University laboratories and sensor test houses need to tilt, turn and shift antennas, cameras and instruments in all six directions, and to teach students how such motion is programmed. They need a six-axis hexapod motion platform: a round plate carried by six legs of changing length, standing on its own base. It is mid-priced laboratory equipment; cost matters, but not ahead of accuracy and safety.

It works indoors for several hours a day, and is rolled to another place between experiments. Test fixtures differ in their undersides and change often. A host computer sends poses over Ethernet. All drive electronics must travel with the machine. A hand-held emergency stop follows EN ISO 13850, and the plate must stay up when power fails.

The maker is a small equipment firm with machining, sheet-metal, welding and assembly shops, and ordinary suppliers of castings, mouldings, profiles, coatings, electronics and motion parts.

| Need | Target or limit |
|---|---|
| Yearly volume | 40 |
| Payload | 100 kg, centred, its centre up to 250 mm above the plate |
| Heave | ±170 mm |
| Surge and sway | ±180 mm |
| Tilt; yaw | ±20° each |
| Vertical speed, loaded | at least 200 mm/s |
| Acceleration, standing free | 1.5 m/s², no foot lifting |
| Repeatability at the plate | 0.3 mm |
| Flat mounting face | at least 500 mm across |
| Plate height for loading | at most 1.15 m |
| Footprint at rest, without leads | at most 1.2 m across |
| Mass | at most 200 kg |
| Supply | 230 V single phase, 2.9 kW, 32 A outlet |
| Emergency stop | controlled, drive power off within 1 s |

Travels count singly from mid-height.

---

**What the legs must bear**

1. **Load cases.** At mid-height the payload, plate and upper leg parts (about 132 kg) put 132 × 9.81 / (6 × 0.96) = 225 N on each leg. Combined shifts and tilts raise this to an estimated 1.3 kN at rest. I size the drives for that plus acceleration, and check the load path at the motors' full momentary peak, twice what the drives are set to allow.

**Reaching every pose from a low plate**

2. **Straight cylinders, not cranks.** Cranks need arms of about 200 mm for this heave. At 1.3 kN that is 260 N m per reducer, and 0.1 mm at the plate would allow under 2 arcmin of backlash. Ball-screw cylinders avoid six such reducers.

3. **Leg circles and stroke.** The lower crosses lie on Ø950 in three close pairs, the upper ones on Ø520. A leg runs from 849 to 1,249 mm between crosses. Its switches trip 12 mm before each end, which leaves 376 mm, or +194 and −197 mm of heave.

4. **Motor beside the barrel.** An in-line motor, 205 mm long with a 30 mm shaft, would replace 64 mm of belt housing and plate, and lengthen the leg by about 170 mm. The lowest plate would then stand near 1.20 m, too high for loading. Folded back by a belt, it comes down to 1.02 m. The motors of a pair face away from each other.

5. **Universal joints and a swivel.** At 20° of tilt a leg that already leans 16° needs about 37° at its upper joint, more than common rod ends allow. Flanged C45 yokes with bought 24 × 62.5 cross kits pass each other to 47° on both pins. At the motors' full peak, half the thrust on a Ø13 trunnion gives 5,350 N × 7.1 mm / 216 mm³ = 176 MPa. The rod is keyed against turning, so a bearing under each upper joint gives the missing rotation.

**Thrust, speed and holding**

6. **Motor and ratio.** A 400 W, 1.27 N m motor driving 1:1 gives 1.27 × 2π × 0.85 / 0.005 = 1.36 kN, hardly more than the 1.3 kN at rest. I take a braked 600 W servo, 1.91 N m, with 24:36 pulleys and a 16 × 5 screw:
   - travel per motor turn 3.33 mm, so 250 mm/s at 4,500 rpm;
   - continuous thrust 1.91 × 2π × 0.85 / 0.00333 = 3.06 kN, and 10.7 kN at the 6.69 N m peak;
   - about 2 kN at full speed, from 600 W × 0.85 / 0.25 m/s;
   - brake holding 1.9 × 2π / 0.00333 = 3.6 kN before friction.

   With all six motors at full peak the machine would draw about 107 A for a second, and a 32 A breaker of type B may trip at once from 3 × 32 = 96 A. So each drive is set to half its motor's peak torque, which leaves 5.35 kN per leg and draws about 54 A at 3,000 rpm, or 81 A at 4,500 rpm.

7. **Screw and bearings.** The matched 7201 B pair bears 3.8 / 0.26 = 14.6 kN along the screw at rest, the swivel's 3203 bears 8.8 / 0.66 = 13.3 kN. A preloaded nut limits play. With the rod in, about 480 mm of screw stands free beyond the nut. With a root of about 13 mm it would whirl near 2,450 rpm, below its 3,000, so an acetal guide steadies its tip inside the rod.

8. **Barrel and rod.** An extruded 60 mm square barrel carries the Ø50 bore, keyway, screw ports and switch slots in one section. At the motors' full peak, 10 N m on the key gives about 390 N on 28 mm² of flank, or 14 MPa on acetal. The Ø30 × 4 rod is weakest at its M24 threads: 10.7 kN / 254 mm² = 42 MPa. The piston's hollow neck, which takes the pull, sees 10.7 kN / 129 mm² = 83 MPa in 6061. Polyurethane buffers are to catch an overrun; the energy they must take has to be worked out.

**Standing free without ballast**

9. **Base.** Three levelling casters let it roll, but alone they put the tipping lines 244 mm from the middle. At 180 mm of shift and 20° of tilt the payload's centre lies 288 mm out. Three levelling feet between the casters move the lines to 400 mm. A 20 mm base would add some 62 kg and break the mass limit, so it is 10 mm steel, Ø1,050. The feet also take floor anchors for taller payloads. Started with its feet still up after rolling, or screwed down so far that the casters hang free, the machine could tip, so before release each foot and each caster must get a switch, and the drives must stay off until all six bear. How a switch tells a bearing foot from one just off the floor, and how its lead joins the stop loop, has to be worked out.

10. **Top plate.** Fixtures differ, so no hole pattern would suit them all. The Ø600 × 15 aluminium plate has an unbroken top, with six pairs of M6 under the rim for hook clamps. These aren't in the model yet; their reach and their grip at 20° of tilt have to be worked out.

**Electronics between the legs**

11. **Box.** A separate cabinet would trail 36 leg leads over the floor. A hexagonal box, 400 mm across flats, stands inside the leg circle. The tub carries all panel parts; the hood lifts off with only an earth lead. Six drives lie on a tray, with air from below, side vents and a fan; the heat after several hours is to be tested. Poses come by Ethernet through a panel socket to the controller board, whose program has yet to be written.

12. **Leads.** Each leg's motor, encoder, brake, earth and two switch leads hang in a loop by the lower joint and enter through one split grommet. Nothing is wired to the plate.

13. **Stopping.** The stop makes all drives ramp down together. After 0.5 s a safety relay removes torque, brake supply and the power stages' mains. The control inputs stay live, so alarms can be cleared; the mains plug must be pulled, and the drives' capacitors left to discharge, before work in the box.

**Making 40 machines, 240 legs**

- Laser-cut steel: base and tray, then tapped; tub and hood, folded from one blank each, with welded seams. Nameplate: laser-cut aluminium.
- Routed: aluminium top plate, with seats and threads from below in one set-up; polycarbonate window.
- Milled 6061: belt housing, motor plate, bearing block, front cap and swivel cover. Close bores are cut in one set-up with their spigots where possible.
- Turned, then milled or drilled: yokes, piston, swivel stud, swivel housing and bearing ring.
- Plain turning: spacer, bronze rod bush, acetal tip guide, buffers. The acetal key is milled.
- Sawn: barrel profile and hardened shaft tube. The rod is tapped, chromed and baked.
- Controller: an etched FR4 board.
- Bought: motors, screws, bearings, cross kits, belts, pulleys, drives, casters, feet and switchgear.

**Assembly and service**

1. Build each cylinder on the bench: nut, piston and rod on the screw; bearing block; barrel; front cap; motor and belt; housing; swivel; lower joint.
2. Fit casters, feet, tub and tray to the base on trestles.
3. Build the upper joints on the top plate, hang it in a hoist and screw on the legs.
4. Lower it onto the base and screw the joints on from below.
5. Wire the open box, push in the grommets, fit the hood, then test earth, set the drives to half peak torque, and test limits and stop.

Tapped yokes are screwed on from behind, so a joint comes off whole. The belt housing's screws lie outside the yoke flange. With the breather out and the rod parked 20 mm out, the nut can be greased.

**Check against the brief**

| Target | Verdict |
|---|---|
| 40 a year, mid price | processes suit the volume; not costed |
| Payload | met by calculation in the working space: 1.3 kN estimated against 3.06 kN; safety against a program error is missed |
| Heave | met: +194/−197 mm between switches |
| Surge, sway | met: legs need 1,014 to 1,112 mm at 180 mm |
| Tilt, yaw | met: legs need 966 to 1,137 mm for tilt, 1,034 to 1,076 mm for yaw; about 37° at the upper joint, 47° free |
| Speed | met by calculation: at least 250 mm/s, 2 kN per leg |
| Acceleration | missed while nothing makes sure that all six feet and casters bear; when they do, about 2.9 m/s² by calculation at 180 mm and 20° together, leg weight ignored |
| Repeatability | to be tested |
| Mounting face | met: 599 mm inside the edge break |
| Loading height | met: 1.02 m |
| Footprint | met: about 1.06 m over the belt housings |
| Mass | met: about 170 kg, adding up the pieces |
| Supply | 2.9 kW and 21.5 A, if the controller limits the shafts to 2.4 kW together; to be tested |
| Stop | 0.5 s delay by design; timing and EN ISO 13850 to be tested |
| Plate up without power | met by calculation: brakes hold about 3.6 kN per leg against 1.3 kN, but only while the belts are whole |

Weak spots, all still open:
- Some poses outside the working space can't be held by any drive, so the controller must refuse them. One error in its program could drop the payload, so safety is missed here: before release a second, independent check of the leg lengths must be added, which trips the stop first. What measures the legs for it, and its circuit, have to be worked out, and add cost.
- The swivel cover's four M4 screws clamp with about 7.5 kN, so the motors' full 10.7 kN would open that joint slightly; at the 5.35 kN that the drives allow it stays shut only if scatter and settling cost under 29% of the clamp. If they can cost more, stronger screws must go in.
- The swivel housing's 2 mm bearing ledge needs a sum for its bending under the leg's push, then a load test.
- The caster stems leave only 5 mm for their 6 mm locknuts, so longer stems must be found.
- A torn belt would cut a screw off from its brake, and the plate would tip. A brake on each screw, or another way to hold it, must be designed before release.

The model doesn't yet have the hook clamps, the foot and caster switches, the second check of the leg lengths or anything that holds a screw when its belt tears.

design.py (build123d, millimetres) builds the pieces and their assembly, and ends with product, the parts list, where each made piece names the folder of its shop programs. Its other words: bodies: what moves as one, the first standing still; joins: how the copies of a body hold; joints: a tree, each at 0 in the pose drawn; stops: copies that meet at the end of a range; loops: pins that close a linkage; couples: gears, screws, belts and cables; cables: drawn only; order: each copy with the way it comes from, and how far; show: about six seconds of the product at work; carries: the load of its use; yearly: how many are made in a year; spec: the ratings, loads, sizes and flows of such a product; drives: what moves each axis; tools: tool points with their payload; unit: two parts of one bought reducer or screw; tolerances: datums, sizes and fits that matter, by piece. Part 1 of 3:

FILE: design.py
"""Six-axis hexapod motion platform: six folded servo cylinders between twelve universal joints."""
import math
from functools import cache

from build123d import *


# ---------------------------------------------------------------- screws and threads
PITCH = {3: 0.5, 4: 0.7, 5: 0.8, 6: 1, 12: 1.75, 16: 2}
CLEARANCE = {3: 3.4, 4: 4.5, 5: 5.5, 6: 6.6}
CAP_HEAD = {3: (5.5, 2.5), 4: (7, 3), 5: (8.5, 4), 6: (10, 5)}  # ISO 4762: head, key
COUNTERBORE = {4: 8, 5: 9.5, 6: 11}
NUT = {4: (7, 3.2), 5: (8, 4.7)}  # ISO 4032: across flats, height
JAM_NUT, NYLON_NUT_H = {12: (18, 6), 16: (24, 8)}, 5  # ISO 4035; ISO 10511 M4
DRILL_POINT = 0.3  # of the diameter
LEAD_IN = 0.5
EDGE_BREAK = 0.5  # on cut edges that a hand meets

# ---------------------------------------------------------------- base and top plate
CASTER_H, CASTER_CIRCLE = 85, 950
CASTER_STEM, CASTER_STEM_L = 12, 15  # screwed into the base, and locked by a nut on top
BASE_D, BASE_T = 1050, 10
BASE_TOP = CASTER_H + BASE_T
FOOT_CIRCLE, FOOT_STEM, FOOT_PAD = 880, 16, (80, 8)  # a levelling foot midway between each two casters puts the tipping lines 400 from the middle
ANCHOR_D, ANCHOR_PITCH = 9, 54  # each pad takes two M8 floor anchors
BASE_VENT_D = 290  # lets air up under the tray
TOP_D, TOP_T = 600, 15
CLAMP_CIRCLE, CLAMP_SPREAD = 570, 3  # six pairs of M6 under the rim take the hook clamps that hold the payload
PAIRS = (330, 90, 210)  # where the pairs of legs stand; the lamp looks to 270
LOWER_CIRCLE, LOWER_SPREAD = 950, 9.5
UPPER_CIRCLE, UPPER_SPREAD = 520, 18.5
POSE_AT, POSE_TILT = (8, 35, 1165), (5, -2, 0)  # the middle of the upper crosses, and their plane

# ---------------------------------------------------------------- universal joint
YOKE_H = 52  # flange face to the cross
YOKE_FLANGE_D, YOKE_FLANGE_T = 74, 7
YOKE_NECK_D, YOKE_BALL_D, YOKE_WAIST = 64, 76, 10  # the neck meets the ball so many degrees below its middle
YOKE_GAP, YOKE_FLOOR, YOKE_THROAT_R, EAR_W = 48, 13, 18, 32  # two yokes pass each other to 47 degrees on both pins, or 62 and 35
PILOT_D, PILOT_H, PILOT_PLAY, PILOT_SEAT = 40, 2.5, 0.06, 3
BASE_HOLE_D = PILOT_D + 0.5  # cut by laser
YOKE_RECESS_D, YOKE_RECESS_Z = 31, 4  # room for the swivel's locknut
YOKE_BOLT_PITCH, YOKE_THREAD = (40, 45), 10.5
CUP_D, CUP_SPAN, CUP_L, CUP_SEAL = 24, 62.5, 14, (21, 2.5)  # a sealed cross kit 24 x 62.5: the cups' floors take the side thrust
TRUNNION_D, CROSS_SPAN, CROSS_ARM, CROSS_HUB_D = 13, 57, (16, 34), 20
CLIP_T, CLIP_GROOVE_D, CLIP_GROOVE_W = 1.2, 25.2, 1.3  # DIN 472, 24 x 1.2; the clips are picked by thickness for no end play
CUP_MOUTH = 35.5  # where the eye's lead-in ends
PRESS = 0.02

# ---------------------------------------------------------------- cylinder; heights count along the leg from its lower cross
STROKE, SCREW_LEAD = 400, 5
MOTOR_X = 75  # screw to the middle of the motor's slots
HOUSING_L, HOUSING_W, HOUSING_H, HOUSING_R = 156, 76, 52, 3
POCKET_ENDS, HOUSING_FLOOR, PULLEY_WAY = (64, 52), 15, 44  # round the screw's pulley and the motor's; the motor's passes the plate
HOUSING_SCREW_X, HOUSING_SCREW_Y, HOUSING_SCREW_SINK = -33, 31, 10  # outside the yoke's flange, so the housing opens with its yoke on
EARTH_THREAD = 7  # in the end of the motor plate
PLATE_T, REGISTER_H, REGISTER_PLAY = 12, 2, 0.1
BELT_TAKE_UP, NUT_SLOT_L, NUT_SLOT_W, NUT_SLOT_Z = 4, 6, 8.2, 6
BARREL_W, BARREL_L, BARREL_R, BORE_D = 60, 576, 6, 50
PORT_PITCH, PORT_THREAD, HEAD_SINK = 45, 18, 6.5
KEYWAY_W, KEYWAY_X = 8.3, 27.6
SLOT_X, SLOT_MOUTH, SLOT_LIP, SLOT_W, SLOT_DEPTH = 13, 4.4, 1.4, 6.2, 4.8  # T-slots for the switches
BREATHER, PARK = (5, 4), 20  # the barrel breathes here; with the plug out and the rod parked so far out, the ball nut's nipple lies behind the hole
SPIGOT_D = BORE_D - 0.3
BLOCK_H, BLOCK_SPIGOT, BLOCK_PILOT = 30, 10, 3
THRUST_BEARING = (12, 32, 10, 20)  # 7201 B: bore, outside, width, over the inner ring
THRUST_SEAT = 8  # above the block's foot
RING_THREAD, RING_PITCH, RING_BORE, RING_PIN_D, RING_PIN_CIRCLE, RING_PIN_DEPTH = 35, 1.5, 18, 3, 25, 4
SPACER_D, SPACER_L, LOCKNUT_AF, LOCKNUT_H = 16.5, 12, 19, 8
SEAL, SLEEVE = (16, 24, 5), (12, 16, 13)  # the lip runs on a ground sleeve, clamped between the ball track's end and the bearings
SEAL_SEAT, SEAL_GRIP, BLOCK_BORE = 34, 0.15, 17
LOWER_BUFFER = (19, 28, 24)  # polyurethane, 90 Shore A: bore, outside, length
UPPER_BUFFER = (32, 44, 18)
BUFFER_SEAT, BUFFER_PLAY, BUFFER_GIVE = 3, 0.1, 6
BEAD, BEAD_H, BEAD_GROOVE, BEAD_GROOVE_W = 0.8, 1.4, 1, 1.5  # a buffer's bead snaps into a groove
SCREW_D, SCREW_END_D, SCREW_END_L, SCREW_KEY = 16, 10, 30, (3, 20)
NUT_D, NUT_L, NUT_FLANGE_D, NUT_FLANGE_T, NUT_FLATS, NUT_CIRCLE = 28, 50, 48, 10, 40, 38  # DIN 69051, 16 x 5
NIPPLE, NIPPLE_ANGLE = (6, 5), 112.5  # the nut's grease hole to DIN 69051, with a flush nipple
PISTON_D, PISTON_L, PISTON_BORE, PISTON_SPIGOT, PISTON_THREAD = 48.6, 88, 17.5, 28, 12
STRIP_ROOT, STRIP_W, STRIP_Z = 46.8, 25, 15
MAGNET_ROOT, MAGNET_W, MAGNET_Z = 42, 8, 44
KEY_W, KEY_L, KEY_H, KEY_FLOOR, KEY_Z, KEY_PLAY = 8, 20, 7, 20, 68, 0.06
ROD_D, ROD_WALL, ROD_L = 30, 4, 486
ROD_THREAD, ROD_PITCH, ROD_THREAD_L, RELIEF_D, RELIEF_W = 24, 1.5, 31, 21.7, 3.15
TIP_D, TIP_L, TIP_PLAY, TIP_GUIDE_D, TIP_WASHER = 10, 12, 0.2, 21.6, (5.3, 15, 1.2)  # the washer seats on steel, and leaves the guide free
CAP_H, CAP_SPIGOT = 18, 32
BUSH_D, BUSH_L, BUSH_GRIP, BUSH_PLAY, CAP_BORE = 36, 36, 0.08, 0.15, 30.8  # pressing in and the rod's chrome take half of the play
WIPER_D, WIPER_H = 38, 6
STUD_THREAD_L, COLLAR_L, COLLAR_FLATS, SHOULDER_D, SHOULDER_L, STUD_END = 24, 12, 24, 22, 1.5, 6
SWIVEL_BEARING = (17, 40, 17.5, 23)  # 3203-2RS, double-row angular contact
SWIVEL_STEP, SWIVEL_STEP_D, SWIVEL_NUT = 2, 30.5, (28, 5)
SWIVEL_D, SWIVEL_T = 72, 14
SWIVEL_H = SWIVEL_BEARING[2] + SWIVEL_STEP + PILOT_SEAT
COVER_W, COVER_T, COVER_R = 48, 11.5, 6
COVER_BORE, COVER_PITCH, COVER_SINK, COVER_GAP = 31, 36, 4.4, 0.2  # the gap lets the cover's screws clamp the outer ring
MOTOR_W, MOTOR_L, MOTOR_SHIELD, MOTOR_FLANGE_T = 60, 205, 30, 9
MOTOR_PILOT, MOTOR_CIRCLE, MOTOR_SHAFT = (50, 3), 70, (14, 30)  # the 60 servo flange
MOTOR_SEAMS, MOTOR_OUTLETS = (125, 165), {"power": 112, "brake": 135, "encoder": 188}
MOTOR_TORQUE, MOTOR_PEAK, MOTOR_RPM, EFFICIENCY = 1.91, 6.69, 4500, 0.85  # N m, of the braked 600 W motor; it runs to 4,500 of its 6,000 rpm
PEAK_SHARE = 0.5  # of the motor's peak torque, to which each drive is set, so the outlet's breaker holds
MOTOR_TEETH, SCREW_TEETH = 24, 36
PULLEY_FACE, PULLEY_RIM, PULLEY_HUB = 18, (42, 1.5), (24, 9)
PITCH_LINE, TOOTH_GAP = 0.6, (2.7, 1.1, 25)  # AT5: the belt's cords lie so far over the teeth; floor, depth and flank angle of a gap
BELT_PITCH, BELT_L, BELT_W, BELT_T = 5, 300, 16, 1.5  # 16 AT5/300
SWITCH_L, SWITCH_EARLY = 24, 12  # a switch trips so far before its buffer

HOUSING_Z = YOKE_H
PLATE_Z = HOUSING_Z + HOUSING_H
BLOCK_Z = PLATE_Z + PLATE_T
BARREL_Z = BLOCK_Z + BLOCK_H
CAP_Z = BARREL_Z + BARREL_L
THRUST_Z = BLOCK_Z + THRUST_SEAT
BELT_Z = BLOCK_Z - 26
BELT_RUNS = BELT_L - BELT_PITCH * (MOTOR_TEETH + SCREW_TEETH) / 2
BELT_SPAN = (BELT_RUNS + math.sqrt(BELT_RUNS ** 2 - 2 * (BELT_PITCH * (SCREW_TEETH - MOTOR_TEETH) / math.pi) ** 2)) / 4  # screw to motor, with the belt taut
PULLEY_END = PULLEY_FACE / 2 + PULLEY_RIM[1]
LOWER_BUFFER_Z = BARREL_Z + BLOCK_SPIGOT - BUFFER_SEAT
NUT_Z = LOWER_BUFFER_Z + LOWER_BUFFER[2]  # this and the next five: with the rod right in
PISTON_Z = NUT_Z + NUT_FLANGE_T
ROD_Z = PISTON_Z + PISTON_L
STUD_Z = ROD_Z + ROD_L
SWIVEL_Z = STUD_Z + COLLAR_L + SHOULDER_L
SHORTEST = SWIVEL_Z + SWIVEL_H + YOKE_H
UPPER_BUFFER_Z = ROD_Z + STROKE
BUSH_Z = CAP_Z - CAP_SPIGOT + BUFFER_SEAT
TIP_Z = ROD_Z + PISTON_SPIGOT + STROKE + BUFFER_GIVE
TIP_END = TIP_Z + TIP_L + TIP_PLAY
BREATHER_Z = NUT_Z + NUT_FLANGE_T / 2 + PARK - BARREL_Z
SWITCH_Z = [PISTON_Z + MAGNET_Z + MAGNET_W / 2 + s for s in (SWITCH_EARLY, STROKE - SWITCH_EARLY)]

# ---------------------------------------------------------------- control box; heights count from the base plate
HOOD_FLATS, HOOD_TOP_FLATS, HOOD_WALL, HOOD_H = 400, 316, 186, 243  # the hood ends at the crease, and lies on the tub's ledges
HOOD_T, HOOD_BEND_R, HOOD_SEAM = 1.5, 1.5, 0.3
SHEET_BREAK = 0.3  # brushed onto the outer edges of tub and hood
FRONT, REAR, STOP_FACE = 270, 90, 30
FACES = range(30, 360, 60)
VENT_FACES, VENT_L, VENT_W, VENT_PITCH, VENT_Z = (30, 150, 210, 330), 54, 9, (66, 26), 78
OPENING_D, WINDOW_D, WINDOW_T, WINDOW_CIRCLE, WINDOW_HOLE, CLINCH_HOLE = 226, 262, 5, 244, 5.5, 5.4
HANDLE_Y, HANDLE_PITCH, HANDLE_D, HANDLE_H = 144, 64, 8, 26
LAMP_AT, INLET_AT, NETWORK_AT, STOP_AT = (62, 121), (66, 62), (-72, 120), (-45, 145)  # along the face, up
PANEL_HOLE = 22.3  # IEC 60947-5-1
NAMEPLATE, NAMEPLATE_AT, RIVET_PITCH, RIVET_D = (120, 44, 1), (-19, 60), (110, 34), 3
FAN_W, FAN_T, FAN_PITCH, FAN_Z, GRILLE_W, GRILLE_PITCH = 80, 25, 71.5, 132, 4, 8
ENTRIES = ((330, -62), (330, 62), (30, 0), (150, 0), (210, -62), (210, 62))  # face and place of each leg's grommet
ENTRY_W, ENTRY_H, ENTRY_R, ENTRY_Z = 44, 22, 4, 22  # a lead's plug passes the hole before its grommet goes in
LEDGE_L, HOOD_SCREW_UP = 19, 10
TUB_EARTH_AT, HOOD_EARTH_AT = (80, 150), (60, 40)
TRAY_FLATS, TRAY_T, TRAY_LIFT = 360, 4, 5
TRAY_TOP = HOOD_T + TRAY_LIFT + TRAY_T
TRAY_SCREWS = [(128, 100), (-128, 100), (98, -122), (-98, -122)]
TRAY_EARTH_AT = (-160, 10)
DRIVE, DRIVE_Y, DRIVE_HOLES, DRIVE_FOOT = (40, 160, 150), -6, 171, 4
DRIVE_X = (72, 120, 24, -24, -120, -72)
DRIVE_PLUGS = {"mains": 73, "control in": 65, "control out": 57, "power": 42, "earth": 32, "brake": 22, "safety in": 7, "safety out": -3, "CAN in": -19, "CAN out": -29,
               "lower limit": -45, "upper limit": -53, "encoder": -72}
PLUG_H = 12
RAIL_L, RAIL_Y, RAIL_HOLES = 240, 132, 200  # EN 60715, 35 x 7.5
RAIL_W, RAIL_H, RAIL_T, RAIL_CROWN = 35, 7.5, 1, 27
RAIL_UNITS = {"Earth terminal": (114, 12, 60, 42), "Safety relay": (96.5, 22.5, 96, 120), "Breaker": (76, 18, 82, 68), "Mains filter": (49, 35, 90, 70),
              "Logic supply": (-4, 70, 90, 55), "Contactor": (-62, 45, 77, 80), "Fuse block": (-102.5, 35, 60, 50)}  # place, width, length, height
BOARD, BOARD_Y, BOARD_HOLE_D, STANDOFF_H = (150, 70, 1.6), -137, 3.2, 10
BOARD_MOUNTS = [(x, y) for x in (-70, 0, 70) for y in (-30, 30)]
JACK_PEG_D, JACK_PEG_PITCH = 3.25, 11.43  # the RJ45 jack stands on two pegs
HEADER_H = 9  # the keyed headers that the leads plug into
BOARD_PLUGS = {"supply": (-68, 15), "stop": (50, 27), "contactor": (68, 5), "lamp": (68, -7), "fan": (68, -19), "CAN": (50, -28), "network": (-64, -12)}
PENDANT, PENDANT_AT, PENDANT_PITCH = (68, 106, 53), (170, 680), 36  # stop and reset are held in the hand, outside the sweep, on a lead of 5 m

BOTTOM = (Align.CENTER, Align.CENTER, Align.MIN)
HANGING = (Align.CENTER, Align.CENTER, Align.MAX)
FLIP = Rot(180, 0, 0)


# ================================================================ features that many pieces share
def polar(radius, angle):
    return radius * math.cos(math.radians(angle)), radius * math.sin(math.radians(angle))


def corners(length, width, x=0, y=0):
    return [(x + i * length / 2, y + j * width / 2) for i, j in ((1, 1), (-1, 1), (-1, -1), (1, -1))]


def taper(length, start, end):
    return [(0, -start / 2), (length, -end / 2), (length, end / 2), (0, start / 2)]


def revolved(outline):
    """A solid of revolution about z through (diameter, z) corners."""
    with BuildPart() as part:
        with BuildSketch(Plane.XZ):
            Polygon(*[(d / 2, z) for d, z in outline], align=None)
        revolve(axis=Axis.Z)
    return part.part


def ring(bore, outside, length, edge=0.0):
    with BuildPart() as part:
        Cylinder(outside / 2, length, align=BOTTOM)
        Hole(bore / 2)
        if edge:
            chamfer(part.edges().filter_by(GeomType.CIRCLE), edge)
    return part.part


def tap_drill_depth(size, depth):
    return depth + 1.5 * PITCH[size]


def tapped_hole(size, depth):
    """Cuts a blind tapped hole down from each current location."""
    core, bottom = size - PITCH[size], tap_drill_depth(size, depth)
    add(revolved([(0, 0), (size, 0), (size, -depth), (core, -depth), (core, -bottom), (0, -bottom - DRILL_POINT * core)]), mode=Mode.SUBTRACT)


def seat(diameter, depth):
    """Cuts a flat-bottomed seat with a lead-in down from each current location."""
    add(revolved([(0, 0), (diameter + 2 * LEAD_IN, 0), (diameter, -LEAD_IN), (diameter, -depth), (0, -depth)]), mode=Mode.SUBTRACT)


def countersink(diameter):
    """Breaks the mouth of a hole at each current location."""
    add(revolved([(0, 0), (diameter + 2 * EDGE_BREAK, 0), (diameter, -EDGE_BREAK), (0, -EDGE_BREAK)]), mode=Mode.SUBTRACT)


def spigot(diameter, height):
    """Adds a spigot with a lead-in on each current location."""
    add(revolved([(0, 0), (diameter, 0), (diameter, height - LEAD_IN), (diameter - 2 * LEAD_IN, height), (0, height)]))


def buffer_seat(outside):
    """Cuts a buffer's seat down from each current location, with the groove for its bead at the floor."""
    seat(outside + BUFFER_PLAY, BUFFER_SEAT)
    with Locations((0, 0, -BUFFER_SEAT)):
        Cylinder((outside + BEAD_GROOVE) / 2, BEAD_GROOVE_W, align=BOTTOM, mode=Mode.SUBTRACT)


def thread(male, d, start, end, pitch=None):
    return {"male": male, "d": d, "pitch": pitch or PITCH[d], "from": list(start), "to": list(end)}


YOKE_BOLTS = corners(*YOKE_BOLT_PITCH)
COVER_SCREWS, COVER_TURN = corners(COVER_PITCH, COVER_PITCH), Rot(0, 0, 45)  # the cover's sides pass the heads of the yoke's screws
PORTS = corners(PORT_PITCH, PORT_PITCH)
HOUSING_SCREWS = [(x, s * HOUSING_SCREW_Y) for x in (HOUSING_SCREW_X, MOTOR_X) for s in (-1, 1)]
MOTOR_HOLES = [polar(MOTOR_CIRCLE / 2, a) for a in range(45, 360, 90)]
NUT_TURN = 180 - NIPPLE_ANGLE  # the nipple looks to the breather
NUT_SCREWS = [polar(NUT_CIRCLE / 2, NUT_TURN + a) for a in range(45, 360, 90)]
WINDOW_SCREWS = [polar(WINDOW_CIRCLE / 2, a) for a in range(0, 360, 60)]
HANDLE_SCREWS = corners(HANDLE_PITCH, 2 * HANDLE_Y)
DRIVE_SCREWS = [(x, DRIVE_Y + s * DRIVE_HOLES / 2) for x in DRIVE_X for s in (-1, 1)]
RAIL_SCREWS = [(s * RAIL_HOLES / 2, RAIL_Y) for s in (-1, 1)]
BOARD_SCREWS = [(x, BOARD_Y + y) for x, y in BOARD_MOUNTS]
CASTERS = [polar(CASTER_CIRCLE / 2, a) for a in PAIRS]
FEET = [polar(FOOT_CIRCLE / 2, a + 60) for a in PAIRS]
CLAMP_HOLES = [polar(CLAMP_CIRCLE / 2, a + s * CLAMP_SPREAD) for a in range(30, 360, 60) for s in (-1, 1)]
SIDES = [(pair, side) for pair in PAIRS for side in (-1, 1)]
# Where each yoke sits: the base yokes' pins lie along the rim, toward the motor; those of the top plate lie radially.
BASE_SEATS = [Pos(*polar(LOWER_CIRCLE / 2, pair + side * LOWER_SPREAD)) * Rot(0, 0, pair + side * 90) for pair, side in SIDES]
TOP_SEATS = [Rot(0, 0, pair + side * (60 - UPPER_SPREAD)) * Pos(UPPER_CIRCLE / 2, 0) for pair, side in SIDES]


def yoke_bolts(seats):
    return [tuple((s * Pos(*bolt)).position)[:2] for s in seats for bolt in YOKE_BOLTS]


# ================================================================ base, top plate and joints
def make_base_plate():
    with BuildPart() as part:
        Cylinder(BASE_D / 2, BASE_T, align=BOTTOM)
        Hole(BASE_VENT_D / 2)
        with Locations(*BASE_SEATS):
            Hole(BASE_HOLE_D / 2)
        chamfer(part.edges().filter_by(GeomType.CIRCLE), EDGE_BREAK)
        with Locations(*yoke_bolts(BASE_SEATS)):
            Hole(CLEARANCE[6] / 2)
        with Locations(*TRAY_SCREWS):
            Hole(6 / 2)
        with Locations(*CASTERS):
            Hole(CASTER_STEM / 2)
        with Locations(*FEET):
            Hole(FOOT_STEM / 2)
    return part.part


def make_top_plate():
    """Its underside lies on z = 0."""
    with BuildPart() as part:
        Cylinder(TOP_D / 2, TOP_T, align=BOTTOM)
        chamfer(part.edges().filter_by(GeomType.CIRCLE), EDGE_BREAK)
        with Locations(*[s * FLIP for s in TOP_SEATS]):
            seat(PILOT_D, PILOT_SEAT)
        with Locations(*[Pos(*p) * FLIP for p in yoke_bolts(TOP_SEATS) + CLAMP_HOLES]):
            tapped_hole(6, YOKE_THREAD)
            countersink(6)
    return part.part


YOKE_TOP = YOKE_H + EAR_W / 2
YOKE_TOP_D = math.sqrt(YOKE_BALL_D ** 2 - EAR_W ** 2)
YOKE_WAIST_AT = (YOKE_BALL_D * math.cos(math.radians(YOKE_WAIST)), YOKE_H - YOKE_BALL_D / 2 * math.sin(math.radians(YOKE_WAIST)))
YOKE_FOOT = [(PILOT_D - PILOT_PLAY - 2 * LEAD_IN, -PILOT_H), (PILOT_D - PILOT_PLAY, LEAD_IN - PILOT_H), (PILOT_D - PILOT_PLAY, 0),
             (YOKE_FLANGE_D - 2 * LEAD_IN, 0), (YOKE_FLANGE_D, LEAD_IN), (YOKE_FLANGE_D, YOKE_FLANGE_T)]


EARS = [Pos(0, 0, YOKE_H) * Rot(0, a, 0) for a in (90, -90)]  # from the cross outward through each eye
EYE_D, CLIP_GROOVE_END = CUP_D - PRESS, CUP_SPAN / 2 + CLIP_T


def yoke(bolt_hole):
    """Flange face on z = 0, ears on the x axis."""
    foot = [(0, YOKE_RECESS_Z), (YOKE_RECESS_D, YOKE_RECESS_Z), (YOKE_RECESS_D, -PILOT_H), *YOKE_FOOT, (YOKE_NECK_D, YOKE_FLANGE_T), YOKE_WAIST_AT]
    foot = [(d / 2, z) for d, z in foot]
    with BuildPart() as part:
        with BuildSketch(Plane.XZ):
            with BuildLine():
                Polyline((YOKE_TOP_D / 2, YOKE_TOP), (0, YOKE_TOP), *foot)
                ThreePointArc(foot[-1], (YOKE_BALL_D / 2, YOKE_H), (YOKE_TOP_D / 2, YOKE_TOP))
            make_face()
        revolve(axis=Axis.Z)
        with BuildSketch(Plane.YZ):  # flanks and round ends of the ears
            with Locations((0, YOKE_FLANGE_T)):
                Rectangle(2 * YOKE_BALL_D, 2 * YOKE_H, align=(Align.CENTER, Align.MIN))
                Rectangle(EAR_W, YOKE_H - YOKE_FLANGE_T, align=(Align.CENTER, Align.MIN), mode=Mode.SUBTRACT)
            with Locations((0, YOKE_H)):
                Circle(EAR_W / 2, mode=Mode.SUBTRACT)
        extrude(amount=YOKE_BALL_D, both=True, mode=Mode.SUBTRACT)
        with BuildSketch(Plane.XZ):  # throat
            with Locations((0, YOKE_FLOOR)):
                RectangleRounded(YOKE_GAP, 2 * YOKE_H, YOKE_THROAT_R, align=(Align.CENTER, Align.MIN))
        extrude(amount=YOKE_BALL_D, both=True, mode=Mode.SUBTRACT)
        with Locations(EARS[0]):
            Hole(EYE_D / 2)
        with Locations(*[ear * Pos(0, 0, CUP_MOUTH) for ear in EARS]):
            Cone(EYE_D / 2, EYE_D / 2 + 2, 2, align=BOTTOM, mode=Mode.SUBTRACT)
        with Locations(*[ear * Pos(0, 0, CLIP_GROOVE_END) for ear in EARS]):
            Cylinder(CLIP_GROOVE_D / 2, CLIP_GROOVE_W, align=HANGING, mode=Mode.SUBTRACT)
        with Locations(*YOKE_BOLTS):
            Hole(bolt_hole / 2)
    return part.part


def make_yoke():
    """On the belt housing and under the top plate; it is screwed on before its cross goes in."""
    return yoke(CLEARANCE[6])


def make_tapped_yoke():
    """On the base and on the swivel; it is screwed on from behind, so a joint is pressed together on the bench, and comes off whole."""
    return yoke(6)


def make_cross():
    """Its trunnions lie on x and y."""
    arm, shoulder, tip = CROSS_ARM[0], CROSS_ARM[1] / 2, CROSS_SPAN / 2
    trunnion = revolved([(0, arm / 4), (arm, arm / 4), (arm, shoulder), (TRUNNION_D, shoulder), (TRUNNION_D, tip - 1), (TRUNNION_D - 2, tip), (0, tip)])
    with BuildPart() as part:
        Sphere(CROSS_HUB_D / 2, rotation=(0, 0, 45))
        with PolarLocations(0, 4):
            add(trunnion, rotation=(0, 90, 0))
    return part.part


def make_needle_cup():
    """With its needles and seal, along z from the middle of the cross."""
    back, floor, bore = CUP_SPAN / 2, CROSS_SPAN / 2 + 0.01, TRUNNION_D + 0.03
    mouth, outside = back - CUP_L, CUP_D + PRESS / 2
    rim = mouth + CUP_SEAL[1]
    return revolved([(bore, mouth), (CUP_SEAL[0], mouth), (CUP_SEAL[0], rim), (outside - 1, rim), (outside, rim + LEAD_IN), (outside, back - 0.3), (outside - 0.6, back),
                     (0, back), (0, floor), (bore, floor)])


def make_circlip():
    with BuildPart() as part:
        with BuildSketch():
            Circle(CLIP_GROOVE_D / 2)
            with Locations((0.5, 0)):
                Circle(CLIP_GROOVE_D / 2 - 2.1, mode=Mode.SUBTRACT)
            with PolarLocations(CUP_D / 2 - 2, 2, -22, 88):
                Circle(2.2)
                Circle(1, mode=Mode.SUBTRACT)
            Rectangle(CUP_D, 4, align=(Align.MIN, Align.CENTER), mode=Mode.SUBTRACT)
        extrude(amount=CLIP_T)
    return part.part


def make_levelling_foot():
    """The floor is z = 0. The stem swivels in the pad, which isn't drawn"""
    pad, rim = FOOT_PAD
    with BuildPart() as part:
        add(revolved([(0, 0), (pad, 0), (pad, rim - 1), (pad - 2, rim), (36, rim), (26, 18), (0, 18)]))
        with BuildSketch(Plane.XY.offset(18)):
            RegularPolygon(17 / 2, 6, major_radius=False)
        extrude(amount=10)
        with Locations((0, 0, 28)):
            spigot(FOOT_STEM, BASE_TOP + JAM_NUT[FOOT_STEM][1] + 5 - 28)
        with GridLocations(0, ANCHOR_PITCH, 1, 2):
            Hole(ANCHOR_D / 2)
    return part.part


def make_caster_body():
    """The stem stands on the z axis, the floor is z = 0, the foot lies toward +x."""
    with BuildPart() as part:
        with BuildSketch(Plane.XY.offset(14)):
            with Locations((-4, 0)):
                RectangleRounded(96, 64, 24)
        extrude(amount=58)
        fillet(part.edges().group_by(Axis.Z)[-1], 14)
        with Locations((0, 0, 72)):
            Cylinder(24, 7, align=BOTTOM)
        with BuildSketch(Plane.XY.offset(79)):
            RegularPolygon(15, 6, major_radius=False)
        extrude(amount=CASTER_H - 79)
        with Locations((0, 0, CASTER_H)):
            spigot(CASTER_STEM, CASTER_STEM_L)
        with Locations((14, 0, 44)):  # window for the thumbwheel
            Box(44, 70, 14, mode=Mode.SUBTRACT)
        with Locations((14, 0, 14)):
            Cylinder(6, 44, align=BOTTOM, mode=Mode.SUBTRACT)
        with Locations(Pos(-35, 0, 29) * Rot(90, 0, 0)):
            Cylinder(26, 26, mode=Mode.SUBTRACT)
            Cylinder(4, 30)
    return part.part


def make_caster_wheel():
    return ring(8, 50, 24, 2)


def make_caster_foot():
    with BuildPart() as part:
        add(revolved([(0, 0), (44, 0), (44, 8), (30, 13), (12, 13), (12, 58), (0, 58)]))
        with Locations((0, 0, 37)):
            Cylinder(21, 14, align=BOTTOM)
            with PolarLocations(21, 12):
                Cylinder(2.5, 14, align=BOTTOM, mode=Mode.SUBTRACT)
    return part.part


# ================================================================ cylinder
def housing_outline():
    with BuildSketch() as sketch:
        with Locations((MOTOR_X / 2, 0)):
            RectangleRounded(HOUSING_L, HOUSING_W, HOUSING_R)
    return sketch.sketch


def racetrack(width, length, at):
    with BuildSketch() as sketch:
        with Locations(at):
            SlotCenterToCenter(length, width)
    return sketch.sketch


def pear_flank(large, small, span):
    """The ends of the tangent, on the +y side, to a large circle at the origin and a small one on the x axis."""
    angle = math.degrees(math.acos((large - small) / 2 / span))
    x, y = polar(small / 2, angle)
    return polar(large / 2, angle), (span + x, y)


def pear(large, small, span):
    (ax, ay), (bx, by) = pear_flank(large, small, span)
    with BuildSketch() as sketch:
        with BuildLine():
            Line((ax, -ay), (bx, -by))
            ThreePointArc((bx, -by), (span + small / 2, 0), (bx, by))
            Line((bx, by), (ax, ay))
            ThreePointArc((ax, ay), (-large / 2, 0), (ax, -ay))
        make_face()
    return sketch.sketch


def barrel_outline():
    with BuildSketch() as sketch:
        RectangleRounded(BARREL_W, BARREL_W, BARREL_R)
    return sketch.sketch


HOUSING_SEAT = Rot(0, 0, 90)


def make_belt_housing():
    with BuildPart() as part:
        extrude(housing_outline(), amount=HOUSING_H)
        extrude(Pos(0, 0, HOUSING_FLOOR) * pear(*POCKET_ENDS, MOTOR_X), amount=HOUSING_H, mode=Mode.SUBTRACT)
        chamfer(part.faces().sort_by(Axis.Z)[-1].inner_wires()[0].edges(), LEAD_IN)
        with Locations(FLIP):
            seat(PILOT_D, PILOT_SEAT)
        with Locations(*[Pos(*p) * FLIP for p in yoke_bolts([HOUSING_SEAT])]):
            tapped_hole(6, YOKE_THREAD)
        with Locations(*[Pos(*p) * FLIP for p in HOUSING_SCREWS]):
            CounterBoreHole(CLEARANCE[5] / 2, COUNTERBORE[5] / 2, HOUSING_SCREW_SINK)
    return part.part


MOTOR_SLOTS = [(MOTOR_X + x, y) for x, y in MOTOR_HOLES]
MOTOR_SEAT_W, MOTOR_SEAT_DEPTH = MOTOR_PILOT[0] + 0.2, MOTOR_PILOT[1] + 0.5
PLATE_EARTH = Pos((MOTOR_X + HOUSING_L) / 2, 0, PLATE_T / 2) * Rot(0, 90, 0)


def make_motor_plate():
    """The motor slides in its slots to tension the belt; the slots' flanks hold its nuts. Its screws get 2.5 N m."""
    with BuildPart() as part:
        extrude(housing_outline(), amount=PLATE_T)
        extrude(pear(*[d - REGISTER_PLAY for d in POCKET_ENDS], MOTOR_X), amount=-REGISTER_H)
        with Locations((0, 0, PLATE_T)):
            seat(PILOT_D, 2 * PLATE_T)
        extrude(racetrack(PULLEY_WAY, BELT_TAKE_UP, (MOTOR_X, 0)), amount=PLATE_T, both=True, mode=Mode.SUBTRACT)
        extrude(Pos(0, 0, PLATE_T) * racetrack(MOTOR_SEAT_W, BELT_TAKE_UP, (MOTOR_X, 0)), amount=-MOTOR_SEAT_DEPTH, mode=Mode.SUBTRACT)
        for at in MOTOR_SLOTS:
            extrude(racetrack(CLEARANCE[5], BELT_TAKE_UP, at), amount=PLATE_T, mode=Mode.SUBTRACT)
            extrude(Pos(0, 0, NUT_SLOT_Z) * racetrack(NUT_SLOT_W, NUT_SLOT_L, at), amount=-PLATE_T, mode=Mode.SUBTRACT)
        with Locations(*[Pos(*p, -REGISTER_H) * FLIP for p in PORTS]):
            CounterBoreHole(CLEARANCE[6] / 2, COUNTERBORE[6] / 2, HEAD_SINK + REGISTER_H)
        with Locations(*HOUSING_SCREWS):
            Hole(5 / 2)
        with Locations(PLATE_EARTH):
            tapped_hole(4, EARTH_THREAD)
    return part.part


RING_TAP = THRUST_SEAT - 1.5 * RING_PITCH
THRUST_SHOULDER = THRUST_SEAT + 2 * THRUST_BEARING[2]


def make_bearing_block():
    with BuildPart() as part:
        extrude(barrel_outline(), amount=BLOCK_H)
        with Locations((0, 0, BLOCK_H)):
            spigot(SPIGOT_D, BLOCK_SPIGOT)
        with Locations(FLIP):
            spigot(PILOT_D - PILOT_PLAY, BLOCK_PILOT)
        for d, top in ((RING_THREAD, RING_TAP), (RING_THREAD - RING_PITCH, THRUST_SEAT)):
            with Locations((0, 0, top)):
                Cylinder(d / 2, top + BLOCK_PILOT, align=HANGING, mode=Mode.SUBTRACT)
        for d, mouth, floor in ((THRUST_BEARING[1], THRUST_SEAT, THRUST_SHOULDER), (SEAL[1], THRUST_SHOULDER, SEAL_SEAT)):
            with Locations(Pos(0, 0, mouth) * FLIP):
                seat(d, floor - mouth)
        with Locations((0, 0, BLOCK_H + BLOCK_SPIGOT)):
            buffer_seat(LOWER_BUFFER[1])
        Hole(BLOCK_BORE / 2)
        with Locations(*PORTS):
            Hole(CLEARANCE[6] / 2)
    return part.part


RING_L, RING_NOSE_L = THRUST_SEAT + BLOCK_PILOT - 0.5, 2
RING_NOSE_D, RING_RELIEF = THRUST_BEARING[1] - 0.4, (26, 1)
RING_OUTSIDE = [(RING_THREAD - 2, 0), (RING_THREAD, 1), (RING_THREAD, RING_L - RING_NOSE_L - (RING_THREAD - RING_NOSE_D) / 2), (RING_NOSE_D, RING_L - RING_NOSE_L), (RING_NOSE_D, RING_L)]
RING_INSIDE = [(RING_RELIEF[0], RING_L), (RING_RELIEF[0], RING_L - RING_RELIEF[1]), (RING_BORE, RING_L - RING_RELIEF[1]), (RING_BORE, 0)]
RING_PINS = [(s * RING_PIN_CIRCLE / 2, 0) for s in (-1, 1)]


def make_bearing_ring():
    """Its nose clamps the outer rings; two holes take a pin spanner."""
    with BuildPart() as part:
        add(revolved(RING_OUTSIDE + RING_INSIDE))
        with Locations(*RING_PINS):
            add(revolved([(0, 0), (RING_PIN_D, 0), (RING_PIN_D, RING_PIN_DEPTH), (0, RING_PIN_DEPTH + DRILL_POINT * RING_PIN_D)]), mode=Mode.SUBTRACT)
    return part.part


BUSHES = {"Bearing spacer": (THRUST_BEARING[0] + 0.1, SPACER_D, SPACER_L, 0.3),
          "Rod bush": (ROD_D + BUSH_PLAY, BUSH_D + BUSH_GRIP, BUSH_L, LEAD_IN),
          "Tip guide": (TIP_D + 0.1, TIP_GUIDE_D, TIP_L, LEAD_IN)}  # bore, outside, length, edge


def make_bearing_spacer():
    return ring(*BUSHES["Bearing spacer"])


def make_rod_bush():
    return ring(*BUSHES["Rod bush"])


def make_tip_guide():
    return ring(*BUSHES["Tip guide"])


def buffer_bead(outside):
    """A ramp of 30 degrees from the end that goes in first, and a land."""
    return [(outside - 0.3, 0), (outside + BEAD, 1), (outside + BEAD, BEAD_H)]


def make_buffer(bore, outside, length):
    return revolved([(bore, 0), *buffer_bead(outside), (outside, BEAD_H), (outside, length), (bore, length)])


def make_lower_buffer():
    return make_buffer(*LOWER_BUFFER)


def make_upper_buffer():
    return make_buffer(*UPPER_BUFFER)


def barrel_section():
    """As extruded: bore, keyway, four screw ports at the tap's core size, and four T-slots."""
    with BuildSketch() as sketch:
        add(barrel_outline())
        Circle(BORE_D / 2, mode=Mode.SUBTRACT)
        RectangleRounded(KEYWAY_X, KEYWAY_W, 0.5, align=(Align.MIN, Align.CENTER), mode=Mode.SUBTRACT)
        with Locations(*PORTS):
            Circle((6 - PITCH[6]) / 2, mode=Mode.SUBTRACT)
        with GridLocations(2 * SLOT_X, BARREL_W, 2, 2):
            Rectangle(SLOT_MOUTH, 2 * SLOT_DEPTH, mode=Mode.SUBTRACT)
        with GridLocations(2 * SLOT_X, BARREL_W - SLOT_LIP - SLOT_DEPTH, 2, 2):
            RectangleRounded(SLOT_W, SLOT_DEPTH - SLOT_LIP, 0.5, mode=Mode.SUBTRACT)
    return sketch.sketch


BREATHER_AT = Pos(-BARREL_W / 2, 0, BREATHER_Z) * Rot(0, -90, 0)


def make_barrel():
    with BuildPart() as part:
        extrude(barrel_section(), amount=BARREL_L)
        with Locations(*[(*p, z) for p in PORTS for z in (0, BARREL_L - PORT_THREAD)]):
            Cylinder(6 / 2, PORT_THREAD, align=BOTTOM, mode=Mode.SUBTRACT)
        with Locations(BREATHER_AT):
            Hole(BREATHER[0] / 2, BARREL_W / 2)
    return part.part


def make_front_cap():
    with BuildPart() as part:
        extrude(barrel_outline(), amount=CAP_H)
        with Locations(FLIP):
            spigot(SPIGOT_D, CAP_SPIGOT)
        with Locations(Pos(0, 0, -CAP_SPIGOT) * FLIP):
            buffer_seat(UPPER_BUFFER[1])
        with Locations(Pos(0, 0, BUFFER_SEAT - CAP_SPIGOT) * FLIP):
            seat(BUSH_D, BUSH_L)
        with Locations((0, 0, CAP_H)):
            seat(WIPER_D, WIPER_H)
        Hole(CAP_BORE / 2)
        with Locations(*[(*p, CAP_H) for p in PORTS]):
            CounterBoreHole(CLEARANCE[6] / 2, COUNTERBORE[6] / 2, HEAD_SINK)
    return part.part


def rod_spigot(length):
    """An M24 x 1.5 spigot with its relief, from its shoulder outward."""
    return [(RELIEF_D, 0), (RELIEF_D, RELIEF_W), (ROD_THREAD, RELIEF_W), (ROD_THREAD, length - 1.2), (ROD_THREAD - 2.4, length)]


PISTON_GROOVES = [(STRIP_ROOT, STRIP_Z, STRIP_W), (MAGNET_ROOT, MAGNET_Z, MAGNET_W)]  # root, from, width
PISTON_BODY = [(PISTON_D - 2 * LEAD_IN, 0), (PISTON_D, LEAD_IN), (PISTON_D, PISTON_L - LEAD_IN), (PISTON_D - 2 * LEAD_IN, PISTON_L)]
NUT_SEAT_D, NUT_SEAT_L = NUT_D + 0.05, NUT_L - NUT_FLANGE_T + 2
KEY_PLANE = Plane((KEY_FLOOR, 0, KEY_Z), x_dir=(0, 0, 1), z_dir=(1, 0, 0))


def make_piston():
    with BuildPart() as part:
        add(revolved([(0, 0), *PISTON_BODY, *[(d, PISTON_L + z) for d, z in rod_spigot(PISTON_SPIGOT)], (0, PISTON_L + PISTON_SPIGOT)]))
        for root, z, width in PISTON_GROOVES:
            with Locations((0, 0, z)):
                add(ring(root, BORE_D, width), mode=Mode.SUBTRACT)
        with Locations(FLIP):
            seat(NUT_SEAT_D, NUT_SEAT_L)
        Hole(PISTON_BORE / 2)
        with Locations(*[Pos(*p) * FLIP for p in NUT_SCREWS]):
            tapped_hole(5, PISTON_THREAD)
        with BuildSketch(KEY_PLANE):
            SlotOverall(KEY_L, KEY_W)
        extrude(amount=KEY_H, mode=Mode.SUBTRACT)
    return part.part


def key_outline():
    with BuildSketch() as sketch:
        SlotOverall(KEY_L - KEY_PLAY, KEY_W - KEY_PLAY)
    return sketch.sketch


def make_guide_key():
    with BuildPart() as part:
        extrude(key_outline(), amount=KEY_H)
    return part.part


ROD_BORE, ROD_DRILL_L = ROD_D - 2 * ROD_WALL, ROD_THREAD_L + 3 * ROD_PITCH


def make_rod():
    with BuildPart() as part:
        add(ring(ROD_BORE, ROD_D, ROD_L))
        with Locations(Pos(0, 0, 0), Pos(0, 0, ROD_L) * FLIP):
            Cylinder(ROD_THREAD / 2, ROD_THREAD_L, align=BOTTOM, mode=Mode.SUBTRACT)
            Cylinder((ROD_THREAD - ROD_PITCH) / 2, ROD_DRILL_L, align=BOTTOM, mode=Mode.SUBTRACT)
    return part.part


JOURNAL_Z, JOURNAL_D = COLLAR_L + SHOULDER_L, SWIVEL_BEARING[0] + 0.01
STUD_NUT_Z = JOURNAL_Z + SWIVEL_BEARING[2]
STUD_TOP = STUD_NUT_Z + STUD_END
STUD_HEAD = [(ROD_D, 0), (ROD_D, COLLAR_L - LEAD_IN), (ROD_D - 2 * LEAD_IN, COLLAR_L), (SHOULDER_D, COLLAR_L), (SHOULDER_D, JOURNAL_Z),
             (JOURNAL_D, JOURNAL_Z), (JOURNAL_D, STUD_TOP - 0.8), (JOURNAL_D - 1.6, STUD_TOP)]
FLATS_Z = 2


def make_swivel_stud():
    """z = 0 is the rod's end."""
    with BuildPart() as part:
        add(revolved([(0, -STUD_THREAD_L), *[(d, -z) for d, z in rod_spigot(STUD_THREAD_L)[::-1]], *STUD_HEAD, (0, STUD_TOP)]))
        with Locations(*[(0, s * (COLLAR_FLATS + ROD_D) / 2, FLATS_Z) for s in (-1, 1)]):
            Box(ROD_D, ROD_D, COLLAR_L, align=BOTTOM, mode=Mode.SUBTRACT)
    return part.part


SWIVEL_FACE = SWIVEL_H - SWIVEL_T
SWIVEL_OUTSIDE = [(SWIVEL_D - 2, SWIVEL_FACE), (SWIVEL_D, SWIVEL_FACE + 1), (SWIVEL_D, SWIVEL_H - 1), (SWIVEL_D - 2, SWIVEL_H)]
SWIVEL_SCREWS = [tuple((COVER_TURN * Pos(*p)).position)[:2] for p in COVER_SCREWS]
COVER_RECESS = (SWIVEL_BEARING[1] + 0.1, SWIVEL_FACE - COVER_GAP)
COVER_Z = COVER_RECESS[1] - COVER_T


def make_swivel_housing():
    """z = 0 is the bearing's lower face. The leg's push goes from the outer ring into the step."""
    with BuildPart() as part:
        add(revolved([(0, SWIVEL_FACE), *SWIVEL_OUTSIDE, (0, SWIVEL_H)]))
        with Locations((0, 0, SWIVEL_H)):
            seat(PILOT_D, PILOT_SEAT)
        with Locations(Pos(0, 0, SWIVEL_FACE) * FLIP):
            seat(SWIVEL_BEARING[1], SWIVEL_BEARING[2] - SWIVEL_FACE)
        Hole(SWIVEL_STEP_D / 2)
        with Locations(*YOKE_BOLTS):
            Hole(CLEARANCE[6] / 2)
        with Locations(*SWIVEL_SCREWS):
            Hole(4 / 2)
    return part.part


def make_swivel_cover():
    """It takes the leg's pull. Its screws get 1.5 N m."""
    with BuildPart() as part:
        with BuildSketch():
            RectangleRounded(COVER_W, COVER_W, COVER_R)
        extrude(amount=COVER_T)
        with Locations((0, 0, COVER_T)):
            seat(*COVER_RECESS)
        Hole(COVER_BORE / 2)
        with Locations(*[Pos(*p) * FLIP for p in COVER_SCREWS]):
            CounterBoreHole(CLEARANCE[4] / 2, COUNTERBORE[4] / 2, COVER_SINK)
    return part.part


# ================================================================ bought parts of a cylinder
def make_inner_ring(bearing):
    bore, _, width, over = bearing
    return ring(bore, over, width)


def make_outer_ring(bearing):
    _, outside, width, over = bearing
    return ring(over + 0.1, outside, width, 0.3)


def make_locknut():
    return make_nut(THRUST_BEARING[0], LOCKNUT_AF, LOCKNUT_H)


def make_swivel_nut():
    with BuildPart() as part:
        add(revolved([(SWIVEL_BEARING[0], 0), (SWIVEL_BEARING[3], 0), (SWIVEL_NUT[0], 1.5), (SWIVEL_NUT[0], SWIVEL_NUT[1]), (SWIVEL_BEARING[0], SWIVEL_NUT[1])]))
        with PolarLocations(SWIVEL_NUT[0] / 2, 4):
            Box(4, 4, SWIVEL_NUT[1], align=BOTTOM, mode=Mode.SUBTRACT)
    return part.part


def make_seal(bore, outside, height):
    return revolved([(bore + 2, 0), (outside + SEAL_GRIP, 0), (outside + SEAL_GRIP, height), (bore, height), (bore, height - 1)])


def make_breather():
    """Its face lies flush on z = 0, with a slot for a screwdriver."""
    with BuildPart() as part:
        add(revolved([*shank(*BREATHER), (0, 0)]))
        Box(BREATHER[0], 0.8, 1.2, align=HANGING, mode=Mode.SUBTRACT)
    return part.part


SCREW_SHOULDER_Z, SLEEVE_Z = BELT_Z + PULLEY_END, BLOCK_Z + THRUST_SHOULDER
SCREW_KEY_Z = SCREW_SHOULDER_Z - 12


def shaft_key(shaft, width, length, z):
    """A parallel key to DIN 6885 on the +x side of a shaft, 0.6 of it sunk."""
    with BuildPart() as part:
        with BuildSketch(Plane((shaft / 2 - 0.6 * width, 0, z), x_dir=(0, 0, 1), z_dir=(1, 0, 0))):
            SlotOverall(length, width)
        extrude(amount=width)
    return part.part


def make_screw_key():
    return shaft_key(SCREW_END_D, *SCREW_KEY, 0)


def make_ball_screw():
    """Bought with its ends machined. It is drawn at its heights in the leg, and without its ball track"""
    journal, track_z, end_z = THRUST_BEARING[0], SLEEVE_Z + SLEEVE[2], SCREW_SHOULDER_Z - SCREW_END_L
    with BuildPart() as part:
        add(revolved([(0, end_z), (SCREW_END_D - 1, end_z), (SCREW_END_D, end_z + LEAD_IN), (SCREW_END_D, SCREW_SHOULDER_Z), (journal, SCREW_SHOULDER_Z),
                      (journal, track_z), (SCREW_D, track_z), (SCREW_D, TIP_Z),
                      (TIP_D, TIP_Z), (TIP_D, TIP_END), (0, TIP_END)]))
        add(shaft_key(SCREW_END_D, SCREW_KEY[0] - PRESS, SCREW_KEY[1], SCREW_KEY_Z), mode=Mode.SUBTRACT)  # keyway P9
        with Locations((0, 0, TIP_END)):
            tapped_hole(5, PISTON_THREAD)
    return part.part


NIPPLE_AT = Rot(0, 0, NIPPLE_ANGLE) * Pos(NUT_FLANGE_D / 2 - 0.2, 0, NUT_FLANGE_T / 2) * Rot(0, 90, 0)
GREASE_BORE = 2


def make_grease_nipple():
    """Its funnel lies flush on z = 0."""
    with BuildPart() as part:
        add(revolved([*shank(*NIPPLE), (0, 0)]))
        CounterSinkHole(GREASE_BORE / 2, GREASE_BORE)
    return part.part


def make_ball_nut():
    with BuildPart() as part:
        with BuildSketch():
            Circle(NUT_FLANGE_D / 2)
            Rectangle(NUT_FLATS, NUT_FLANGE_D, mode=Mode.INTERSECT)
        extrude(amount=NUT_FLANGE_T)
        spigot(NUT_D, NUT_L)
        Hole(SCREW_D / 2 + 0.05)
        with Locations(*[polar(NUT_CIRCLE / 2, s * a) for a in (45, 90, 135) for s in (-1, 1)]):
            Hole(CLEARANCE[5] / 2)
        with Locations(NIPPLE_AT * Pos(0, 0, 1)):
            Cylinder(NIPPLE[0] / 2, NIPPLE[1] + 1, align=HANGING, mode=Mode.SUBTRACT)
            Cylinder(GREASE_BORE / 2, NUT_FLANGE_D / 2, align=HANGING, mode=Mode.SUBTRACT)
    return part.part


def motor_section(width, diagonal):
    with BuildSketch() as sketch:
        Rectangle(width, width)
        Rectangle(diagonal, diagonal, rotation=45, mode=Mode.INTERSECT)
    return sketch.sketch


def motor_waist(width):
    """The case's section: its corners are fluted for the flange screws and their key."""
    with BuildSketch() as sketch:
        add(motor_section(width, 74))
        with Locations(*MOTOR_HOLES):
            Circle(6, mode=Mode.SUBTRACT)
    return sketch.sketch


def make_motor_shield():
    """The flange face lies on z = 0, and the shaft points to -z."""
    with BuildPart() as part:
        extrude(motor_section(MOTOR_W, 81), amount=MOTOR_FLANGE_T)
        extrude(motor_waist(MOTOR_W), amount=MOTOR_SHIELD)
        with Locations(FLIP):
            spigot(*MOTOR_PILOT)
        Hole(MOTOR_SHAFT[0] / 2 + 0.03)
        with Locations(*MOTOR_HOLES):
            Hole(CLEARANCE[5] / 2)
    return part.part


OUTLET_H = 9

def make_motor_case():
    """Stator, brake and encoder cover, with a cable outlet on each."""
    with BuildPart() as part:
        extrude(Pos(0, 0, MOTOR_SHIELD) * motor_waist(MOTOR_W - 2), amount=MOTOR_L - MOTOR_SHIELD)
        chamfer(part.faces().sort_by(Axis.Z)[-1].edges(), 2)
        for start, end in zip((MOTOR_SHIELD, *MOTOR_SEAMS), MOTOR_SEAMS):
            extrude(Pos(0, 0, start + 1) * motor_waist(MOTOR_W), amount=end - start - 1)
        for z in MOTOR_OUTLETS.values():
            with BuildSketch(Plane.YZ.offset(MOTOR_W / 2 - 1)):
                with Locations((0, z)):
                    RectangleRounded(20, 18, 4)
            extrude(amount=OUTLET_H + 1)
        with Locations((0, 0, MOTOR_SHIELD)):
            Cylinder(16.5, MOTOR_SEAMS[0] - MOTOR_SHIELD - 8, align=BOTTOM, mode=Mode.SUBTRACT)
            Cylinder(MOTOR_SHAFT[0] / 2 + 0.03, MOTOR_SEAMS[1] - MOTOR_SHIELD + 10, align=BOTTOM, mode=Mode.SUBTRACT)
    return part.part


def make_motor_rotor():
    shaft, length = MOTOR_SHAFT
    with BuildPart() as part:
        add(revolved([(0, -length), (shaft - 1, -length), (shaft, LEAD_IN - length), (shaft, MOTOR_SHIELD + 0.05), (32, MOTOR_SHIELD + 0.05), (32, MOTOR_SEAMS[0] - 8.05),
                      (shaft, MOTOR_SEAMS[0] - 8.05), (shaft, MOTOR_SEAMS[1] + 9), (0, MOTOR_SEAMS[1] + 9)]))
        add(shaft_key(shaft, 5, 20, 12 - length))
    return part.part


SET_SCREW_Z = PULLEY_END + PULLEY_HUB[1] / 2


def pulley_outside(teeth):
    return teeth * BELT_PITCH / math.pi - 2 * PITCH_LINE


def make_pulley(teeth, bore, key, flanged):
    """The belt runs at z = 0; the hub is on +z, its keyway on +x and its set screw on -x. Only the motor's is flanged, so the belt slides onto the other."""
    floor, depth, flank = TOOTH_GAP
    with BuildPart() as part:
        with BuildSketch():
            Circle(pulley_outside(teeth) / 2)
            with PolarLocations(pulley_outside(teeth) / 2 - depth, teeth):
                Polygon(*taper(depth, floor, floor + 2 * depth * math.tan(math.radians(flank))), align=None, mode=Mode.SUBTRACT)
        extrude(amount=PULLEY_END, both=True)
        if flanged:
            with Locations(*[(0, 0, s * (PULLEY_FACE + PULLEY_RIM[1]) / 2) for s in (-1, 1)]):
                Cylinder(PULLEY_RIM[0] / 2, PULLEY_RIM[1])
        with Locations((0, 0, PULLEY_END)):
            spigot(*PULLEY_HUB)
        Hole(bore / 2)
        Box(bore / 2 + 0.45 * key, key, 3 * PULLEY_FACE, align=(Align.MIN, Align.CENTER, Align.CENTER), mode=Mode.SUBTRACT)
        with Locations(Pos(0, 0, SET_SCREW_Z) * Rot(0, -90, 0)):
            Cylinder(4 / 2, PULLEY_HUB[0], align=BOTTOM, mode=Mode.SUBTRACT)
    return part.part


def make_motor_pulley():
    return make_pulley(MOTOR_TEETH, MOTOR_SHAFT[0], 5, flanged=True)


def make_screw_pulley():
    return make_pulley(SCREW_TEETH, SCREW_END_D, SCREW_KEY[0], flanged=False)


def make_belt():
    """Its back alone, without the teeth"""
    large, small = pulley_outside(SCREW_TEETH), pulley_outside(MOTOR_TEETH)
    with BuildPart() as part:
        extrude(pear(large + 2 * BELT_T, small + 2 * BELT_T, BELT_SPAN), amount=BELT_W / 2, both=True)
        extrude(pear(large, small, BELT_SPAN), amount=BELT_W / 2, both=True, mode=Mode.SUBTRACT)
    return part.part


def make_limit_switch():
    """It fills a T-slot whose mouth, at y = 0, looks to +y."""
    with BuildPart() as part:
        with BuildSketch():
            Rectangle(SLOT_MOUTH - 0.2, SLOT_DEPTH, align=(Align.CENTER, Align.MAX))
            with Locations((0, -SLOT_LIP)):
                RectangleRounded(SLOT_W - 0.1, SLOT_DEPTH - SLOT_LIP, 0.6, align=(Align.CENTER, Align.MAX))
        extrude(amount=SWITCH_L / 2, both=True)
    return part.part


# ================================================================ screws and nuts
def socket(key, depth):
    """A hexagon socket, from z = 0 down."""
    with BuildPart() as part:
        with BuildSketch():
            RegularPolygon(key / 2, 6, major_radius=False)
        extrude(amount=-depth)
    return part.part


def shank(size, length):
    tip = 0.12 * size
    return [(0, -length), (size - 2 * tip, -length), (size, tip - length), (size, 0)]


@cache
def make_cap_screw(size, length):
    head, key = CAP_HEAD[size]
    with BuildPart() as part:
        add(revolved([*shank(size, length), (head, 0), (head, 0.9 * size), (0.9 * head, size), (0, size)]))
        with Locations((0, 0, size)):
            add(socket(key, 0.55 * size), mode=Mode.SUBTRACT)
    return part.part


@cache
def make_button_screw(size, length):
    head, height = 1.9 * size, 0.55 * size
    with BuildPart() as part:
        add(revolved([*shank(size, length), (head, 0), (head, 0.15 * height), (0.9 * head, 0.4 * height), (0.45 * head, height), (0, height)]))
        with Locations((0, 0, height)):
            add(socket(0.5 * size + 0.5, 0.6 * height), mode=Mode.SUBTRACT)
    return part.part


def make_set_screw(size, length):
    with BuildPart() as part:
        add(revolved([*shank(size, length), (0, 0)]))
        add(socket(size / 2, size / 2), mode=Mode.SUBTRACT)
    return part.part


def make_nut(size, flats, height):
    with BuildPart() as part:
        with BuildSketch():
            RegularPolygon(flats / 2, 6, major_radius=False)
        extrude(amount=height)
        add(revolved([(size, 0), (flats, 0), (1.2 * flats, 0.08 * flats), (1.2 * flats, height - 0.08 * flats), (flats, height), (size, height)]), mode=Mode.INTERSECT)
    return part.part


def make_nylon_nut():
    flats, height = NUT[4]
    with BuildPart() as part:
        add(make_nut(4, flats, height))
        add(revolved([(4, height), (6.6, height), (6.6, NYLON_NUT_H - 0.5), (5.6, NYLON_NUT_H), (4, NYLON_NUT_H)]))
    return part.part


# ================================================================ control box
def on_face(face, along, up):
    """A place on the outside of a wall of the tub: x along it, y up, z outward."""
    return Rot(0, 0, face) * Plane((HOOD_FLATS / 2, along, up), x_dir=(0, 1, 0), z_dir=(1, 0, 0)).location


SHOULDER_SLOPE = math.degrees(math.atan2(HOOD_H - HOOD_WALL, (HOOD_FLATS - HOOD_TOP_FLATS) / 2))
LEDGE_BEND = 90 - SHOULDER_SLOPE


def on_shoulder(face, along, up):
    """The same on a shoulder of the hood; up counts from its lower edge."""
    return on_face(face, along, HOOD_WALL) * Rot(-LEDGE_BEND, 0, 0) * Pos(0, up)


def setback(angle):
    return (HOOD_BEND_R + HOOD_T) * math.tan(math.radians(angle / 2))


def petal_width(reach):
    """Neighbouring petals leave a seam between their inner edges, which is welded and dressed."""
    return 2 * reach * math.tan(math.radians(30)) - HOOD_SEAM


RUN, RISE = polar(1, SHOULDER_SLOPE)
HOOD_DECK = HOOD_TOP_FLATS / 2 - setback(SHOULDER_SLOPE)
SHOULDER_LENGTH = (HOOD_H - HOOD_WALL) / RISE - setback(SHOULDER_SLOPE)
SHOULDER_WIDTHS = (petal_width(HOOD_DECK), petal_width(HOOD_FLATS / 2 - HOOD_T * RISE))
TUB_FLOOR, TUB_RIM = HOOD_FLATS / 2 - setback(90), HOOD_WALL - HOOD_T / RUN
WALL_LENGTH = TUB_RIM - setback(90) - setback(LEDGE_BEND)
LEDGE_REACH = TUB_FLOOR + HOOD_BEND_R * RISE
TUB_WIDTHS = (petal_width(TUB_FLOOR), petal_width(LEDGE_REACH), petal_width(LEDGE_REACH - LEDGE_L * RUN))  # foot, wall, edge of the ledge
LEDGE_NUT = HOOD_SCREW_UP + HOOD_T * RISE / RUN - setback(LEDGE_BEND)  # from the end of the bend


def hood_top_holes():
    with BuildSketch() as sketch:
        Circle(OPENING_D / 2)
        with Locations(*WINDOW_SCREWS):
            Circle(CLINCH_HOLE / 2)
        with Locations(*HANDLE_SCREWS):
            Circle(CLEARANCE[4] / 2)
    return sketch.sketch


def shoulder_holes(face):
    """What is cut out of one shoulder, seen from outside, with y = 0 at its lower edge."""
    with BuildSketch() as sketch:
        with Locations((0, HOOD_SCREW_UP)):
            Circle(CLEARANCE[5] / 2)  # wide, for two welded shells
        if face == REAR:
            with Locations(HOOD_EARTH_AT):
                Circle(CLEARANCE[4] / 2)
    return sketch.sketch
